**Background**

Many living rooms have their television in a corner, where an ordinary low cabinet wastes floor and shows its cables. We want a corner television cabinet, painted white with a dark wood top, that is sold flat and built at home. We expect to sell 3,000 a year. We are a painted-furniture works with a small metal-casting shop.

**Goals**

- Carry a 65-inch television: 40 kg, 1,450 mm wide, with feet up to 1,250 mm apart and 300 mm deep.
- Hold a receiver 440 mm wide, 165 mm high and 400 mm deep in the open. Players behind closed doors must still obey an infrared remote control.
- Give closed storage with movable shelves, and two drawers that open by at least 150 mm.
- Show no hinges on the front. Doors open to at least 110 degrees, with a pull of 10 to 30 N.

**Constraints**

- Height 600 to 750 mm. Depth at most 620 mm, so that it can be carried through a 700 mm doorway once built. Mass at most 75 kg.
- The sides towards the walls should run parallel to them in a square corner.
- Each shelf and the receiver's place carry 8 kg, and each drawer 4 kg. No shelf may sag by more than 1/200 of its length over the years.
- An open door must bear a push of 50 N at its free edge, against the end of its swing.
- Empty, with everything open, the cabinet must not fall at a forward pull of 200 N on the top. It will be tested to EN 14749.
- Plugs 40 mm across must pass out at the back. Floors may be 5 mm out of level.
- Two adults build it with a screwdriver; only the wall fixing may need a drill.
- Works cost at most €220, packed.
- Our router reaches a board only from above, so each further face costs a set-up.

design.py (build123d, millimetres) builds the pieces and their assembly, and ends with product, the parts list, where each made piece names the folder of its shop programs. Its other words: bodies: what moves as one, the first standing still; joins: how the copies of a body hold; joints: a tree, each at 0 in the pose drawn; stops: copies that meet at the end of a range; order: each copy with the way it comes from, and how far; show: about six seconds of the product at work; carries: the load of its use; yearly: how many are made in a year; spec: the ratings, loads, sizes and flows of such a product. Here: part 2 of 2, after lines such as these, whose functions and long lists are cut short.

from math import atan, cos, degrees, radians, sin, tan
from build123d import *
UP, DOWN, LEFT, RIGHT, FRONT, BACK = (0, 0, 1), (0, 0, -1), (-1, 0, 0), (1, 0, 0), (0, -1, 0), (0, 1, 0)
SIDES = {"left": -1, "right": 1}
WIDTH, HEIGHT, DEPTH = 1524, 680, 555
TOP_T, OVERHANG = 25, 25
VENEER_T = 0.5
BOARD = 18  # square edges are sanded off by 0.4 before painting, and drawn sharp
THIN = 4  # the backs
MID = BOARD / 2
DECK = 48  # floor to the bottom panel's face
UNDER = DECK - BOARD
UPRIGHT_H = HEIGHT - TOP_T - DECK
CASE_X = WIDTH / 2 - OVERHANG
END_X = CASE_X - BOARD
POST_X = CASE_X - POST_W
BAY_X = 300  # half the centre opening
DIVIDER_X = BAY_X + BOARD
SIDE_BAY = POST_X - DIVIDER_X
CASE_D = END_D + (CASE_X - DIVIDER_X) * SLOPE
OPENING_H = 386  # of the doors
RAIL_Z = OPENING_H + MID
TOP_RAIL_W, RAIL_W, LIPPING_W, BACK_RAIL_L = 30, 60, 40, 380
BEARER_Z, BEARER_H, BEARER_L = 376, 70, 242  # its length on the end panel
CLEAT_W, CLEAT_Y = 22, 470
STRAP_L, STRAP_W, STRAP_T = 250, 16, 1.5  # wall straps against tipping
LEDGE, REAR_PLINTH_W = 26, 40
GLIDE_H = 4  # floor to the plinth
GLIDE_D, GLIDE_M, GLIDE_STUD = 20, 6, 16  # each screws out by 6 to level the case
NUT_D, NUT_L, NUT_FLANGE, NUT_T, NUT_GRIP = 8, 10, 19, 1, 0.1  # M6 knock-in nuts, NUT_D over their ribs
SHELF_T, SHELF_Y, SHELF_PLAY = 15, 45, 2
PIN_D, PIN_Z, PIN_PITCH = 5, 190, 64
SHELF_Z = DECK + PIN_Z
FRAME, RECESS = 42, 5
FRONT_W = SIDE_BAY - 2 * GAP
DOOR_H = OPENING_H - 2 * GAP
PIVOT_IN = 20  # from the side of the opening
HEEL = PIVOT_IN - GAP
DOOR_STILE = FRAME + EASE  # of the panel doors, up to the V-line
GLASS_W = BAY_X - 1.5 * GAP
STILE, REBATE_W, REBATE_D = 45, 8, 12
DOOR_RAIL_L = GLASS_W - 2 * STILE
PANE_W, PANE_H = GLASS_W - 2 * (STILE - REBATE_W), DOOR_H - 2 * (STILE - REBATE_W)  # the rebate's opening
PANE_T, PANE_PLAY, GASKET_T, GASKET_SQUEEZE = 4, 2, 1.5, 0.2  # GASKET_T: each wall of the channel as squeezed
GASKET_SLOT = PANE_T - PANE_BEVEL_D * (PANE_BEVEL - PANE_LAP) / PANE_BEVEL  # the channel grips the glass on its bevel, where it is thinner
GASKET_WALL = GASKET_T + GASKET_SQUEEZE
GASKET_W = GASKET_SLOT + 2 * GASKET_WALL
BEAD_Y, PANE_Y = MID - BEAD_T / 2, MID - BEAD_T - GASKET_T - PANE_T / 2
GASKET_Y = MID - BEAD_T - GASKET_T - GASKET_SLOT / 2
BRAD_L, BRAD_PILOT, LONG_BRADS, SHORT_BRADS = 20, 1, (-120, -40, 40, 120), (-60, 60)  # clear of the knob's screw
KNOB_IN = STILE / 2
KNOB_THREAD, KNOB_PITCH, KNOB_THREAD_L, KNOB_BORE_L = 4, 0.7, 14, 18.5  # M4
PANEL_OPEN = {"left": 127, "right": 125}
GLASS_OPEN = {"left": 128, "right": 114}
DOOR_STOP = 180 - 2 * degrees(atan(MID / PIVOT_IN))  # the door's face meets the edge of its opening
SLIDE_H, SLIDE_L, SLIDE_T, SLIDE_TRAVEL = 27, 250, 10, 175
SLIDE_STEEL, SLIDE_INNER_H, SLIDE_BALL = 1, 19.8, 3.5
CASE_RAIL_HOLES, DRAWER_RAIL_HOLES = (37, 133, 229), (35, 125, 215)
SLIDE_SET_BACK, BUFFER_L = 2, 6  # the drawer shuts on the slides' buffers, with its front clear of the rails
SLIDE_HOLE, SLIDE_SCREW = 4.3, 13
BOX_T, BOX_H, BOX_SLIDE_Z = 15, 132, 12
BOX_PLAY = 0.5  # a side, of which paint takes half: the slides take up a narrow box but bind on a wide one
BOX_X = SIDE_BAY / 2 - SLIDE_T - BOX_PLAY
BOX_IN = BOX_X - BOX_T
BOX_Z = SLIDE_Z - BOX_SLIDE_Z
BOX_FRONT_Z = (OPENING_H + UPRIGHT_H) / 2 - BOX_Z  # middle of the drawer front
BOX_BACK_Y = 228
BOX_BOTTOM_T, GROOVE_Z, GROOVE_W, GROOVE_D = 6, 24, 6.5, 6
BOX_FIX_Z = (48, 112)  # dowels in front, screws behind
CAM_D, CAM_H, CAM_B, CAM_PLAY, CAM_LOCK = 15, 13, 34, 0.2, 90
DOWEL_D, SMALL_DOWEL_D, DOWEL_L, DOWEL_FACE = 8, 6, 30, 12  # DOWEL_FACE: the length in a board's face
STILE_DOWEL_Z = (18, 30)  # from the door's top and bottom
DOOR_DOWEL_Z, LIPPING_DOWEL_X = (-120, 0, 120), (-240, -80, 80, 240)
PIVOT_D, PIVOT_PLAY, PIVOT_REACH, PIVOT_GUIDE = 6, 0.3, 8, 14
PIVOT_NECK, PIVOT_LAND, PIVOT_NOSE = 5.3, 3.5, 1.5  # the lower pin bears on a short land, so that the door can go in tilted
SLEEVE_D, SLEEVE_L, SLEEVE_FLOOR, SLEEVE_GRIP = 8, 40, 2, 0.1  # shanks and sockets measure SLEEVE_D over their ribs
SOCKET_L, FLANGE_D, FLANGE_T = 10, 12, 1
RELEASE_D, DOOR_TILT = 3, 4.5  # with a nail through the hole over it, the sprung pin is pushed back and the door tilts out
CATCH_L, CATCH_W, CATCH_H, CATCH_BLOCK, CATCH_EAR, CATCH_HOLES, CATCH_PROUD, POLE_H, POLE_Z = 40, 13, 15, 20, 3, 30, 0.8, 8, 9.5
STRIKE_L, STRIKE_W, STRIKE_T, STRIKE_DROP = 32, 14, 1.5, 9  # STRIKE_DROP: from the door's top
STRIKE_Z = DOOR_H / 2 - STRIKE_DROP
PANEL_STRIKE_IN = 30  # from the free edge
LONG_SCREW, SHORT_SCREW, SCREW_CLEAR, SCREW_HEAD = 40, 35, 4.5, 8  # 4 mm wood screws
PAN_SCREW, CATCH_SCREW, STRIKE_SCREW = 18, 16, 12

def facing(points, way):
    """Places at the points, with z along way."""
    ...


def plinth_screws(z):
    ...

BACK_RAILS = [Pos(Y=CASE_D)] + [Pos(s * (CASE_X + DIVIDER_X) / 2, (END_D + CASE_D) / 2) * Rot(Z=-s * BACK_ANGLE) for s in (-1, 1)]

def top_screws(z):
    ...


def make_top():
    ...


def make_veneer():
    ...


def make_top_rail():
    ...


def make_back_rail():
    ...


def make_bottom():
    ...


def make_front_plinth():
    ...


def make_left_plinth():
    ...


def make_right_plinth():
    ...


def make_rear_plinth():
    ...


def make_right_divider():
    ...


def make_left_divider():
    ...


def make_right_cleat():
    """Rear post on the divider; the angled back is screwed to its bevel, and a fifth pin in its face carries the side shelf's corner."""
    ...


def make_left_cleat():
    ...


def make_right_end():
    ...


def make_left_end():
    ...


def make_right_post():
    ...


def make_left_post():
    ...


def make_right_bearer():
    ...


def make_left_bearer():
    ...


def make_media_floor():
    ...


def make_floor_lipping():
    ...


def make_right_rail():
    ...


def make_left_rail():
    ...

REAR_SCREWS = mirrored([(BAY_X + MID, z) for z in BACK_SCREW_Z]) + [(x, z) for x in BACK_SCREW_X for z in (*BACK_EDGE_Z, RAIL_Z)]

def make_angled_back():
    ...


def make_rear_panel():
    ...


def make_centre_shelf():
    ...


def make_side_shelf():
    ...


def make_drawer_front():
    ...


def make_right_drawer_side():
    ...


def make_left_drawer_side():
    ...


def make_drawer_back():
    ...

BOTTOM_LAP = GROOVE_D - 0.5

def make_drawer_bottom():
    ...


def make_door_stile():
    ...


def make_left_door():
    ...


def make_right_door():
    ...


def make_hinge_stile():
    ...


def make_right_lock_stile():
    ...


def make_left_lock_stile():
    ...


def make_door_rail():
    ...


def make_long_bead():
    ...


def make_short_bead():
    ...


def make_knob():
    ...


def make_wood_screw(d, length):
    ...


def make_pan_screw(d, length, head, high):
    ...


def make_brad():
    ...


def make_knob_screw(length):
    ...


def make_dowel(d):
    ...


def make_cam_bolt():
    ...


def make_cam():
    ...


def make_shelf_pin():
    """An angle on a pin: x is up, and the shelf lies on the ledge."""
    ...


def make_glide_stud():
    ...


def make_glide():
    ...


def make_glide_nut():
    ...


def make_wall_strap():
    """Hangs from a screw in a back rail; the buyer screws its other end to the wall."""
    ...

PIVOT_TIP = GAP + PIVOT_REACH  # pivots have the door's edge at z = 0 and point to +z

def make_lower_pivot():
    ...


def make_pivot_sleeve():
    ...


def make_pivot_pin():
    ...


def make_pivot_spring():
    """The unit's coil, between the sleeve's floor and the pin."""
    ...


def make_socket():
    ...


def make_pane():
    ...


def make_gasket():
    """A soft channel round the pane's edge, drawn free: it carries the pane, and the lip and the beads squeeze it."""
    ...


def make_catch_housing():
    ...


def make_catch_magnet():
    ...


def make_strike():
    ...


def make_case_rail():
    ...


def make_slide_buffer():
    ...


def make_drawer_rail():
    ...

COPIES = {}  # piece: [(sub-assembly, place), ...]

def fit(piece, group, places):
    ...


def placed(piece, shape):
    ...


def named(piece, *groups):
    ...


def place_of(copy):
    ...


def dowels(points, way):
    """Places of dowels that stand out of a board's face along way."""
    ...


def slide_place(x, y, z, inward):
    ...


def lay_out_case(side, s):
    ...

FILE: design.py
def lay_out_drawer(side, s):
    group = f"{side} drawer"
    box = Pos(s * (DIVIDER_X + SIDE_BAY / 2), BOARD - SLIDE_TRAVEL, DECK + BOX_Z)

    def add_to_box(piece, places, tag=group):
        fit(piece, tag, [box * p for p in places])

    add_to_box("Drawer front", [Pos(0, -MID, BOX_FRONT_Z)])
    add_to_box("Drawer back", [Pos(Y=BOX_BACK_Y)])
    add_to_box("Drawer bottom", [Pos(0, -BOTTOM_LAP, GROOVE_Z - GROOVE_W / 2)])
    add_to_box("Knob", facing([(0, RECESS - BOARD, BOX_FRONT_Z)], FRONT))
    add_to_box("Drawer knob screw", facing([(0, 0, BOX_FRONT_Z)], BACK))
    for hand, t in SIDES.items():
        add_to_box(f"{hand.title()} drawer side", [Pos(X=t * BOX_IN)])
        add_to_box("Small dowel", dowels([(t * (BOX_X - BOX_T / 2), 0, z) for z in BOX_FIX_Z], BACK))
        add_to_box("Long screw", facing([(t * BOX_X, BOX_BACK_Y, z) for z in BOX_FIX_Z], (t, 0, 0)))
        add_to_box("Drawer rail", [slide_place(t * SIDE_BAY / 2, SLIDE_SET_BACK, BOX_SLIDE_Z, (-t, 0, 0))])
        add_to_box("Slide screw", facing([(t * (BOX_X + BOX_PLAY + SLIDE_STEEL), SLIDE_SET_BACK + y, BOX_SLIDE_Z) for y in DRAWER_RAIL_HOLES], (t, 0, 0)))

def lay_out_door(group, s, jamb, angle, width, strike_in):
    """Fits a door's hardware; gives the place of the door's middle."""
    door = Pos(s * (jamb - PIVOT_IN), MID, DECK + OPENING_H / 2) * Rot(Z=s * angle) * Pos(X=s * (HEEL - width / 2))
    pivot, knob, strike = s * (width / 2 - HEEL), s * (KNOB_IN - width / 2), s * (strike_in - width / 2)
    top = Pos(pivot, 0, DOOR_H / 2)
    for piece, places in {
        "Pivot sleeve": [top],
        "Pivot spring": [top],
        "Pivot pin": [top],
        "Lower pivot": facing([(pivot, 0, -DOOR_H / 2)], DOWN),
        "Knob": facing([(knob, -MID, 0)], FRONT),
        "Door knob screw": facing([(knob, MID, 0)], BACK),
        "Strike": [Pos(strike, MID + STRIKE_T, STRIKE_Z)],
        "Strike screw": facing([(strike, MID + STRIKE_T, STRIKE_Z)], BACK),
    }.items():
        fit(piece, group, [door * p for p in places])
    return door


def lay_out_panel_door(side, s):
    group = f"{side} door"
    door = lay_out_door(group, s, POST_X, PANEL_OPEN[side], FRONT_W, PANEL_STRIKE_IN)
    fit(f"{side.title()} door", group, [door])
    fit("Door stile", group, [door * Pos(X=s * FRONT_W / 2) * Rot(Y=90 + 90 * s)])
    fit("Small dowel", group, [door * p for p in dowels([(s * (FRONT_W / 2 - DOOR_STILE), RECESS / 2, z) for z in DOOR_DOWEL_Z], (-s, 0, 0))])


def lay_out_glass_door(side, s):
    group = f"{side} glass door"
    door = lay_out_door(group, s, BAY_X, GLASS_OPEN[side], GLASS_W, KNOB_IN)
    fit("Hinge stile", group, [door * Pos(X=s * GLASS_W / 2) * Rot(Y=90 + 90 * s)])
    fit(f"{side.title()} lock stile", group, [door * Pos(X=-s * GLASS_W / 2)])
    fit("Pane", group, [door * Pos(Y=PANE_Y)])
    fit("Gasket", group, [door * Pos(Y=GASKET_Y)])
    for t in (-1, 1):
        fit("Door rail", group, [door * Pos(Z=t * DOOR_H / 2) * Rot(Y=90 * t)])
        fit("Long bead", group, [door * Pos(t * (PANE_W - REBATE_W) / 2, BEAD_Y, 0)])
        fit("Short bead", group, [door * Pos(0, BEAD_Y, t * (PANE_H - REBATE_W) / 2) * Rot(Y=90)])
        fit("Brad", group, [door * p for p in facing([(t * (PANE_W / 2 - REBATE_W), BEAD_Y, z) for z in LONG_BRADS], (-t, 0, 0))
                            + facing([(x, BEAD_Y, t * (PANE_H / 2 - REBATE_W)) for x in SHORT_BRADS], (0, 0, -t))])
        points = [(t * DOOR_RAIL_L / 2, 0, e * (DOOR_H / 2 - z)) for e in (-1, 1) for z in STILE_DOWEL_Z]
        fit("Small dowel", f"{group} {'hinge' if t == s else 'lock'}", [door * p for p in dowels(points, (-t, 0, 0))])


for side, s in SIDES.items():
    lay_out_case(side, s)
    lay_out_drawer(side, s)
    lay_out_glass_door(side, s)
    lay_out_panel_door(side, s)
fit("Dowel", "floor", dowels([(x, LIPPING_W, DECK + RAIL_Z) for x in LIPPING_DOWEL_X], BACK))
fit("Back rail", "top", [Pos(Z=DECK + UPRIGHT_H - BOARD) * rail for rail in BACK_RAILS])
fit("Long screw", "base", facing(plinth_screws(GLIDE_H), DOWN))
fit("Short screw", "top", facing(top_screws(DECK + UPRIGHT_H - BOARD), DOWN))
fit("Pan screw", "rear", facing([(x, CASE_D + THIN, DECK + z) for x, z in REAR_SCREWS], BACK))

if __name__ == "__main__":
    assembly = Compound(children=[
        Pos(Z=HEIGHT - TOP_T) * make_top(),  # Top-1
        Pos(Z=HEIGHT) * make_veneer(),  # Veneer-1
        Pos(Z=HEIGHT - TOP_T - BOARD) * make_top_rail(),  # Top rail-1
        Pos(Z=UNDER) * make_bottom(),  # Bottom-1
        Pos(Z=GLIDE_H) * make_front_plinth(),  # Front plinth-1
        Pos(-CASE_X, 0, GLIDE_H) * make_left_plinth(),  # Left plinth-1
        Pos(CASE_X, 0, GLIDE_H) * make_right_plinth(),  # Right plinth-1
        Pos(0, CASE_D - REAR_PLINTH_W / 2, GLIDE_H) * make_rear_plinth(),  # Rear plinth-1
        Pos(-BAY_X, 0, DECK) * make_left_divider(),  # Left divider-1
        Pos(BAY_X, 0, DECK) * make_right_divider(),  # Right divider-1
        Pos(-DIVIDER_X, CLEAT_Y, DECK) * make_left_cleat(),  # Left cleat-1
        Pos(DIVIDER_X, CLEAT_Y, DECK) * make_right_cleat(),  # Right cleat-1
        Pos(-END_X, 0, DECK) * make_left_end(),  # Left end-1
        Pos(END_X, 0, DECK) * make_right_end(),  # Right end-1
        Pos(-POST_X, 0, DECK) * make_left_post(),  # Left post-1
        Pos(POST_X, 0, DECK) * make_right_post(),  # Right post-1
        Pos(-POST_X, BOARD, DECK + BEARER_Z) * make_left_bearer(),  # Left bearer-1
        Pos(POST_X, BOARD, DECK + BEARER_Z) * make_right_bearer(),  # Right bearer-1
        Pos(-DIVIDER_X, 0, DECK + OPENING_H) * make_left_rail(),  # Left rail-1
        Pos(DIVIDER_X, 0, DECK + OPENING_H) * make_right_rail(),  # Right rail-1
        Pos(Z=DECK + OPENING_H) * make_media_floor(),  # Media floor-1
        Pos(Z=DECK + OPENING_H) * make_floor_lipping(),  # Floor lipping-1
        Pos(0, CASE_D, DECK) * make_rear_panel(),  # Rear panel-1
        Pos(0, SHELF_Y, SHELF_Z) * make_centre_shelf(),  # Centre shelf-1
        *placed("Back rail", make_back_rail()),  # Back rail
        *placed("Angled back", make_angled_back()),  # Angled back
        *placed("Side shelf", make_side_shelf()),  # Side shelf
        *placed("Drawer front", make_drawer_front()),  # Drawer front
        *placed("Left drawer side", make_left_drawer_side()),  # Left drawer side
        *placed("Right drawer side", make_right_drawer_side()),  # Right drawer side
        *placed("Drawer back", make_drawer_back()),  # Drawer back
        *placed("Drawer bottom", make_drawer_bottom()),  # Drawer bottom
        *placed("Left door", make_left_door()),  # Left door
        *placed("Right door", make_right_door()),  # Right door
        *placed("Door stile", make_door_stile()),  # Door stile
        *placed("Hinge stile", make_hinge_stile()),  # Hinge stile
        *placed("Left lock stile", make_left_lock_stile()),  # Left lock stile

        *placed("Right lock stile", make_right_lock_stile()),  # Right lock stile
        *placed("Door rail", make_door_rail()),  # Door rail
        *placed("Long bead", make_long_bead()),  # Long bead
        *placed("Short bead", make_short_bead()),  # Short bead
        *placed("Knob", make_knob()),  # Knob
        *placed("Pane", make_pane()),  # Pane
        *placed("Gasket", make_gasket()),  # Gasket
        *placed("Brad", make_brad()),  # Brad
        *placed("Case rail", make_case_rail()),  # Case rail
        *placed("Slide buffer", make_slide_buffer()),  # Slide buffer
        *placed("Drawer rail", make_drawer_rail()),  # Drawer rail
        *placed("Lower pivot", make_lower_pivot()),  # Lower pivot
        *placed("Socket", make_socket()),  # Socket
        *placed("Pivot sleeve", make_pivot_sleeve()),  # Pivot sleeve
        *placed("Pivot spring", make_pivot_spring()),  # Pivot spring
        *placed("Pivot pin", make_pivot_pin()),  # Pivot pin
        *placed("Catch housing", make_catch_housing()),  # Catch housing
        *placed("Catch magnet", make_catch_magnet()),  # Catch magnet
        *placed("Strike", make_strike()),  # Strike
        *placed("Cam", make_cam()),  # Cam
        *placed("Cam bolt", make_cam_bolt()),  # Cam bolt
        *placed("Dowel", make_dowel(DOWEL_D)),  # Dowel
        *placed("Small dowel", make_dowel(SMALL_DOWEL_D)),  # Small dowel

        *placed("Shelf pin", make_shelf_pin()),  # Shelf pin
        *placed("Glide", make_glide()),  # Glide
        *placed("Glide stud", make_glide_stud()),  # Glide stud
        *placed("Glide nut", make_glide_nut()),  # Glide nut
        *placed("Wall strap", make_wall_strap()),  # Wall strap
        *placed("Long screw", make_wood_screw(4, LONG_SCREW)),  # Long screw
        *placed("Short screw", make_wood_screw(4, SHORT_SCREW)),  # Short screw
        *placed("Slide screw", make_pan_screw(4, SLIDE_SCREW, 8, 1.9)),  # Slide screw
        *placed("Strike screw", make_wood_screw(3, STRIKE_SCREW)),  # Strike screw
        *placed("Pan screw", make_pan_screw(3.5, PAN_SCREW, 7, 2.6)),  # Pan screw
        *placed("Catch screw", make_pan_screw(3, CATCH_SCREW, 6, 2.3)),  # Catch screw
        *placed("Door knob screw", make_knob_screw(30)),  # Door knob screw
        *placed("Drawer knob screw", make_knob_screw(25)),  # Drawer knob screw
    ])

# ---- Product

WHITE = "#f4f2ea paint"
MADE = {
    "MDF": ["Top", "Bottom", "Left divider", "Right divider", "Left end", "Right end", "Media floor", "Rear panel", "Angled back",
            "Centre shelf", "Side shelf", "Drawer front", "Left door", "Right door"],
    "mahogany": ["Veneer"],
    "pine": ["Top rail", "Back rail", "Front plinth", "Left plinth", "Right plinth", "Rear plinth", "Left post", "Right post", "Left bearer",
             "Right bearer", "Left cleat", "Right cleat", "Long bead", "Short bead"],
    "beech": ["Left rail", "Right rail", "Floor lipping", "Door stile", "Hinge stile", "Left lock stile", "Right lock stile", "Door rail"],
    "plywood": ["Left drawer side", "Right drawer side", "Drawer back", "Drawer bottom"],
    "zinc": ["Knob"],
}
FINISH = {"Top": "#4d1f14 paint", "Veneer": "mahogany", "Knob": "#2b2724 paint"}


def bought(name, material, finish, grams):
    return {"bought": name, "material": material, "finish": finish, "grams": grams}


def thread(male, d, pitch, start, end):
    return {"male": male, "d": d, "pitch": pitch, "from": [0, 0, start], "to": [0, 0, end]}


def chipboard_screw(head, d, length, grams):
    return bought(f"chipboard screw {d} x {length}, {head} head", "zinc steel", "zinc steel", grams) | {"threads": [thread(True, d, -0.45 * d, 0, -length)]}


SLIDE = "two-rail ball slide 27 x 250 with rubber buffer, 12 N hold-in detent and release latch, opens 175, 12 kg"
CATCH = "magnetic catch 40 x 13 x 15, oval strike plate 32 x 14, 2 kg"
SPRUNG_PIVOT = f"spring-loaded cabinet door pivot, pin {PIVOT_D}, ribbed sleeve {SLEEVE_D} x {SLEEVE_L}"
GLIDE = f"adjustable furniture glide M{GLIDE_M} x {GLIDE_STUD}, nylon base {GLIDE_D}, 40 kg"
PIECES = {name: {"folder": name.lower().replace(" ", "_"), "material": material, "finish": FINISH.get(name, WHITE)}
          for material, names in MADE.items() for name in names}
PIECES["Knob"]["threads"] = [thread(False, KNOB_THREAD, KNOB_PITCH, 0, KNOB_THREAD_L)]
PIECES |= {
    "Pane": bought(f"bevelled tempered glass pane {PANE_W - 2 * PANE_PLAY:.0f} x {PANE_H - 2 * PANE_PLAY:.0f} x {PANE_T}", "glass", "clear", 650),
    "Gasket": bought(f"glazing channel for {GASKET_SLOT:g} mm glass, {GASKET_W:g} wide, {REBATE_W} deep, walls {GASKET_WALL:g}, soft, "
                     f"{2 * (PANE_W + PANE_H):.0f} long", "rubber EPDM", "light grey rubber", 40),
    "Brad": bought(f"nail 1.2 x {BRAD_L}, lost head 1.8, steel", "mild steel wire", "bright steel", 0.176),
    "Case rail": bought(SLIDE, "zinc steel", "blackened steel", 74),
    "Slide buffer": bought(SLIDE, "rubber", "black rubber", 1.2),
    "Drawer rail": bought(SLIDE, "zinc steel", "blackened steel", 56),
    "Lower pivot": bought(f"cabinet door pivot with collar, barrel pin {PIVOT_D}, ribbed shank {SLEEVE_D} x {SLEEVE_L}", "steel C45", "zinc steel", 19),
    "Pivot sleeve": bought(SPRUNG_PIVOT, "mild steel", "zinc steel", 8),
    "Pivot spring": bought(SPRUNG_PIVOT, "spring steel", "zinc steel", 0.4),
    "Pivot pin": bought(SPRUNG_PIVOT, "steel C45", "zinc steel", 6),
    "Socket": bought(f"ribbed pivot socket for pin {PIVOT_D}, {SLEEVE_D} x {SOCKET_L}, flange {FLANGE_D}, nylon", "pa66", "white nylon", 0.3),
    "Catch housing": bought(CATCH, "abs", "dark brown plastic", 2.6),
    "Catch magnet": bought(CATCH, "ferrite magnet between mild steel poles", "zinc steel", 8.1),
    "Strike": bought(CATCH, "mild steel", "zinc steel", 3.2),
    "Cam": bought("cabinet cam fitting 15 x 13, board 18, for bolt 24 or 34, zinc", "zinc", "zinc", 7.9),
    "Cam bolt": bought("cam connector bolt 34, wood thread, 5 mm hole, for 15 mm cam", "zinc steel", "zinc steel", 8.7)
    | {"threads": [thread(True, 6.2, -2.2, 0, -11)]},
    "Dowel": bought("wood dowel 8 x 30, beech, fluted", "beech", "beech", 1.0),
    "Small dowel": bought("wood dowel 6 x 30, beech, fluted", "beech", "beech", 0.56),
    "Shelf pin": bought(f"angle shelf support, pin {PIN_D}, steel, 15 kg", "mild steel", "blackened steel", 5.5),
    "Glide": bought(GLIDE, "pa6", "white nylon", 1.2),
    "Glide stud": bought(GLIDE, "zinc steel", "zinc steel", 5) | {"threads": [thread(True, GLIDE_M, 1, 0, GLIDE_STUD)]},
    "Glide nut": bought(f"knock-in flanged nut for wood M{GLIDE_M} x {NUT_L}, ribbed barrel {NUT_D}, flange {NUT_FLANGE}", "mild steel", "zinc steel", 3.5)
    | {"threads": [thread(False, GLIDE_M, 1, NUT_T - NUT_L, NUT_T)]},
    "Wall strap": bought(f"furniture anti-tip strap {STRAP_W} x {STRAP_L}, nylon, with wall screw and plug", "pa66", "white nylon", 6.7),
    "Long screw": {"bought": f"WOOD 4x{LONG_SCREW}"},
    "Short screw": {"bought": f"WOOD 4x{SHORT_SCREW}"},
    "Strike screw": {"bought": f"WOOD 3x{STRIKE_SCREW}"},
    "Slide screw": chipboard_screw("low pan", 4, SLIDE_SCREW, 1.5),
    "Pan screw": chipboard_screw("pan", 3.5, PAN_SCREW, 1.5),
    "Catch screw": chipboard_screw("pan", 3, CATCH_SCREW, 1),
    "Door knob screw": {"bought": "ISO7045 M4x30"},
    "Drawer knob screw": {"bought": "ISO7045 M4x25"},
}


def way_of(copy):
    return tuple(Plane(place_of(copy)).z_dir)


def put(copies, way=None, travel=60):
    return [{"put": copies} | ({"from": way, "travel": travel} if way else {})]


def drive(piece, *groups, travel=45):
    """Steps for screws, pins and dowels: each comes along its own axis."""
    ways = {}
    for copy in named(piece, *groups):
        ways.setdefault(tuple(round(v, 6) + 0 for v in way_of(copy)), []).append(copy)
    return [{"put": copies, "from": way, "travel": travel} for way, copies in ways.items()]


def lock_cams(*groups):
    """A cam drops over its bolt's head and is turned until it bites."""
    return [{"put": [cam], "turn": {"at": place_of(cam).position, "axis": way_of(cam), "angle": CAM_LOCK}, "from": way_of(cam), "travel": 15}
            for cam in named("Cam", *groups)]


def group(name, steps):
    return [{"group": name, "steps": steps}]


def opening_steps(name):
    catches = zip(named("Catch housing", name), named("Catch magnet", name))
    return drive("Socket", name) + [step for catch in catches for step in put(list(catch), DOWN)] + drive("Catch screw", name)


def slide_steps(name, way):
    return put(named("Case rail", name) + named("Slide buffer", name), way) + drive("Slide screw", name)


def end_steps(side, s):
    name, inward = f"{side} end", (-s, 0, 0)
    return group(name, put([f"{side.title()} end-1"]) + put(named("Dowel", f"{side} post"), FRONT) + put([f"{side.title()} post-1"], FRONT)
                 + put([f"{side.title()} bearer-1"], inward) + drive("Long screw", name) + slide_steps(name, inward)
                 + drive("Cam bolt", name) + put(named("Dowel", name), inward) + drive("Shelf pin", name))


def divider_steps(side, s):
    name, out = f"{side} divider", (s, 0, 0)
    return group(name, put([f"{side.title()} divider-1"]) + put([f"{side.title()} cleat-1"], out) + drive("Short screw", name)
                 + slide_steps(name, out) + drive("Cam bolt", name, f"{side} floor")
                 + drive("Dowel", name, f"{side} floor") + drive("Shelf pin", name, f"{side} centre", travel=15))


def drawer_steps(side):
    name = f"{side} drawer"
    rails = named("Drawer rail", name)
    return group(name, put(named("Drawer front", name)) + drive("Small dowel", name)
                 + put(named("Left drawer side", name) + named("Right drawer side", name), BACK)
                 + put(named("Drawer bottom", name), BACK, SLIDE_L + 10) + put(named("Drawer back", name), BACK) + drive("Long screw", name)
                 + put(rails[:1], LEFT) + put(rails[1:], RIGHT) + drive("Slide screw", name)
                 + drive("Knob", name) + drive("Drawer knob screw", name))


def hardware_steps(name):
    inside = way_of(named("Door knob screw", name)[0])
    sprung = named("Pivot sleeve", name) + named("Pivot spring", name) + named("Pivot pin", name)
    return (put(named("Lower pivot", name), DOWN) + put(sprung, UP)
            + put(named("Strike", name), inside) + drive("Strike screw", name)
            + drive("Knob", name) + drive("Door knob screw", name))


def glass_door_steps(side):
    name = f"{side} glass door"
    inside, along = way_of(named("Door knob screw", name)[0]), way_of(named("Small dowel", f"{name} hinge")[0])
    return group(name, put(named("Hinge stile", name)) + drive("Small dowel", f"{name} hinge") + put(named("Door rail", name), along)
                 + put(named("Small dowel", f"{name} lock"), along) + put(named(f"{side.title()} lock stile"), along)
                 + group(f"{side} pane", put(named("Pane", name)) + [{"put": named("Gasket", name), "in_place": "wound"}]) + put([f"@{side} pane"], inside)
                 + put(named("Long bead", name), inside) + put(named("Short bead", name), inside) + drive("Brad", name) + hardware_steps(name))


def panel_door_steps(side):
    name = f"{side} door"
    along = way_of(named("Small dowel", name)[0])
    return group(name, put(named("Door stile", name)) + drive("Small dowel", name) + put([f"{side.title()} door-1"], along) + hardware_steps(name))


def hang(name):
    """The lower pin is stood in its socket; with the sprung pin pressed in, the door is swung upright."""
    heel = place_of(named("Lower pivot", name)[0]).position - (0, FLANGE_D / 2, PIVOT_TIP - PIVOT_NOSE - PIVOT_LAND / 2)
    return [{"put": [f"@{name}"], "turn": {"at": heel, "axis": RIGHT, "angle": DOOR_TILT}, "path": [(0, 0, PIVOT_TIP), (0, -60, 0)]}]


def members(*groups):
    return [copy for piece in COPIES for copy in named(piece, *groups)]


BODIES, JOINS, JOINTS, STOPS = {"case": []}, [], [], []
# The frame is built lying on its front, which is all in one plane, on two strips of packing as thick as the top's overhang
FRAME_STEPS = put(["Floor lipping-1"]) + drive("Dowel", "floor") + put(["Media floor-1"], BACK) + opening_steps("floor")
for side, s in SIDES.items():
    Side, out, n = side.title(), (s, 0, 0), 1 if s < 0 else 2
    drawer, door, glass = f"{side} drawer", f"{side} door", f"{side} glass door"
    BODIES |= {drawer: members(drawer), door: members(door), glass: members(glass, f"{glass} hinge", f"{glass} lock")}
    # The slide's own latch ends the stroke, and its detent holds the drawer shut; with the latch pressed the drawer comes out
    JOINTS += [{"name": drawer, "type": "slide", "on": "case", "moves": drawer, "at": place_of(f"Drawer rail-{2 * n}").position, "axis": FRONT,
                "range": [-SLIDE_TRAVEL, 0]}]
    STOPS += [{"joint": drawer, "at": -SLIDE_TRAVEL, "between": [named("Drawer rail", drawer)[n - 1], *named("Slide buffer", f"{side} end")]}]
    # A panel door passes its glass door only while that is less than wide open; "after" has it shut
    for name, angle, magnet, leaf, jamb in ((glass, GLASS_OPEN[side], 2 * n - 1, f"Hinge stile-{n}", f"{Side} divider-1"),
                                            (door, PANEL_OPEN[side], 2 * n, f"Door stile-{n}", f"{Side} post-1")):
        JOINTS += [{"name": name, "type": "hinge", "on": "case", "moves": name, "at": place_of(named("Lower pivot", name)[0]).position, "axis": (0, 0, s),
                    "range": [-angle, DOOR_STOP - angle]} | ({"after": {glass: -GLASS_OPEN[side]}} if name == door else {})]
        STOPS += [{"joint": name, "at": -angle, "between": [named("Strike", name)[0], f"Catch magnet-{magnet}"]},
                  {"joint": name, "at": DOOR_STOP - angle, "between": [leaf, jamb]}]
        JOINS += [[pin, leaf, "press"] for pin in named("Lower pivot", name) + named("Pivot sleeve", name)]
    JOINS += [[f"{Side} post-1", f"{Side} end-1", "glue"], [f"Door stile-{n}", f"{Side} door-1", "glue"]]
    JOINS += [[dowel, board, "glue"] for dowel in named("Small dowel", door) for board in (f"Door stile-{n}", f"{Side} door-1")]
    # Dowels of the cam joints are glued into one board and sit dry in the other, so that the case comes apart again
    JOINS += [[dowel, f"{Side} divider-1", "glue"] for dowel in named("Dowel", f"{side} floor", f"{side} divider")]
    JOINS += [[dowel, f"{Side} post-1", "glue"] for dowel in named("Dowel", f"{side} end", f"{side} post")]
    JOINS += [[dowel, f"{Side} end-1", "glue"] for dowel in named("Dowel", f"{side} post")]
    for tag, first, seconds in ((drawer, f"Drawer front-{n}", [f"Left drawer side-{n}", f"Right drawer side-{n}"]),
                                (f"{glass} hinge", f"Hinge stile-{n}", named("Door rail", glass)),
                                (f"{glass} lock", f"{Side} lock stile-1", named("Door rail", glass))):
        JOINS += [[first, second, "glue"] for second in seconds]
        JOINS += [[dowel, board, "glue"] for k, dowel in enumerate(named("Small dowel", tag)) for board in (first, seconds[k // 2])]
    JOINS += [[*named(screw, name), *named("Knob", name), "glue"]  # thread lock
              for screw, name in (("Drawer knob screw", drawer), ("Door knob screw", glass), ("Door knob screw", door))]
    JOINS += [[f"Side shelf-{n}", pin, "rests"] for pin in named("Shelf pin", f"{side} divider", f"{side} end")]
    JOINS += [["Centre shelf-1", pin, "rests"] for pin in named("Shelf pin", f"{side} centre")]
    rail = f"{side} rail"
    FRAME_STEPS += divider_steps(side, s) + put([f"@{side} divider"], out) + lock_cams(f"{side} floor")
    FRAME_STEPS += group(rail, put([f"{Side} rail-1"]) + opening_steps(rail)) + put([f"@{rail}"], out) + lock_cams(f"{side} divider")
    FRAME_STEPS += end_steps(side, s) + put([f"@{side} end"], out) + lock_cams(f"{side} end")

JOINS += [[dowel, board, "glue"] for tag, board in (("top", "Top-1"), ("base", "Bottom-1"), ("floor", "Floor lipping-1"), ("floor", "Media floor-1"))
          for dowel in named("Dowel", tag)]
JOINS += [[socket, board, "press"] for tag, board in (("base", "Bottom-1"), ("floor", "Floor lipping-1"), ("left rail", "Left rail-1"), ("right rail", "Right rail-1"))
          for socket in named("Socket", tag)]
JOINS += [[nut, f"{which} plinth-1", "press"] for side in SIDES
          for nut, which in zip(named("Glide nut", side), ("Front", "Front", side.title(), "Rear"))]
JOINS += [["Veneer-1", "Top-1", "glue"], ["Floor lipping-1", "Media floor-1", "glue"]]
JOINS += [[f"{which} plinth-1", "Bottom-1", "glue"] for which in ("Front", "Left", "Right")]  # the front one backs the lower sockets
# What is glued at the factory is painted afterwards; its pieces list their coats with the glue faces masked
GLUED = {copy.rpartition("-")[0] for *pair, how in JOINS if how == "glue" for copy in pair}
for magnet in named("Catch magnet"):  # each floats in its housing, as sold
    BODIES[magnet.lower()] = [magnet]
    JOINTS += [{"name": magnet.lower(), "type": "slide", "on": "case", "moves": magnet.lower(), "axis": BACK, "range": [0, 0.6],
                "at": place_of(magnet).position - (0, 0, POLE_Z)}]

# The side rails can't carry the ends: the frame stays on its packing until the top and the base are pushed on and locked
ORDER = FRAME_STEPS + group("top", put(["Top-1"]) + put(["Veneer-1"], UP) + put(["Top rail-1", *named("Back rail")], DOWN)
                            + drive("Short screw", "top") + drive("Cam bolt", "top") + drive("Dowel", "top"))
ORDER += put(["@top"], UP) + lock_cams("top")
ORDER += group("base", put(["Bottom-1"]) + put(["Front plinth-1", "Rear plinth-1"], DOWN) + put(["Left plinth-1", "Right plinth-1"], DOWN)
               + drive("Long screw", "base") + drive("Glide nut")
               + [step for foot in zip(named("Glide"), named("Glide stud")) for step in put(list(foot), DOWN)]
               + drive("Socket", "base") + drive("Cam bolt", "base") + drive("Dowel", "base"))
ORDER += put(["@base"], DOWN) + lock_cams("base")
# Two people now tip the closed case up on to its glides
ORDER += [{"put": ["Centre shelf-1"], "path": [(0, 0, 10), (0, CASE_D, 0)]}] + put(["Rear panel-1"], BACK) + drive("Pan screw", "rear")
for side, s in SIDES.items():
    ORDER += [{"put": named("Side shelf", side), "from": BACK, "travel": CASE_D,  # tilted, to pass the cleat
               "turn": {"at": (s * (END_X - SHELF_PLAY), 0, SHELF_Z + SHELF_T / 2), "axis": (0, s, 0), "angle": 23}}]
    ORDER += put(named("Angled back", side), way_of(named("Wall strap", side)[0])) + drive("Wall strap", side) + drive("Pan screw", f"{side} back")
for side in SIDES:
    ORDER += glass_door_steps(side) + hang(f"{side} glass door") + panel_door_steps(side) + hang(f"{side} door")
    ORDER += drawer_steps(side) + put([f"@{side} drawer"], FRONT, SLIDE_L - SLIDE_TRAVEL + 25)

SHUT = {joint["name"]: joint["range"][0] for joint in JOINTS}
product = {
    "name": "Corner TV cabinet",
    "yearly": 3000,
    "pieces": PIECES,
    "bodies": BODIES,
    "joins": JOINS,
    "joints": JOINTS,
    "stops": STOPS,
    "order": ORDER,
    "show": [{"move": {f"{side} {what}": end * SHUT[f"{side} {what}"] for side in SIDES}, "seconds": 1.1}
             for what, end in (("drawer", 1), ("glass door", 1), ("door", 1), ("door", 0), ("glass door", 0), ("drawer", 0))],
    "carries": [{"on": ["Top-1"], "newtons": 500}] + [{"on": [copy], "newtons": 90} for copy in ("Media floor-1", "Centre shelf-1", *named("Side shelf"))]
    + [{"on": [copy], "newtons": 50} for copy in named("Drawer bottom")],
    "spec": {"size": [None, None, HEIGHT + VENEER_T], "loads": [{"joint": f"left {door}", "newtons": 100} for door in ("door", "glass door")]},
}
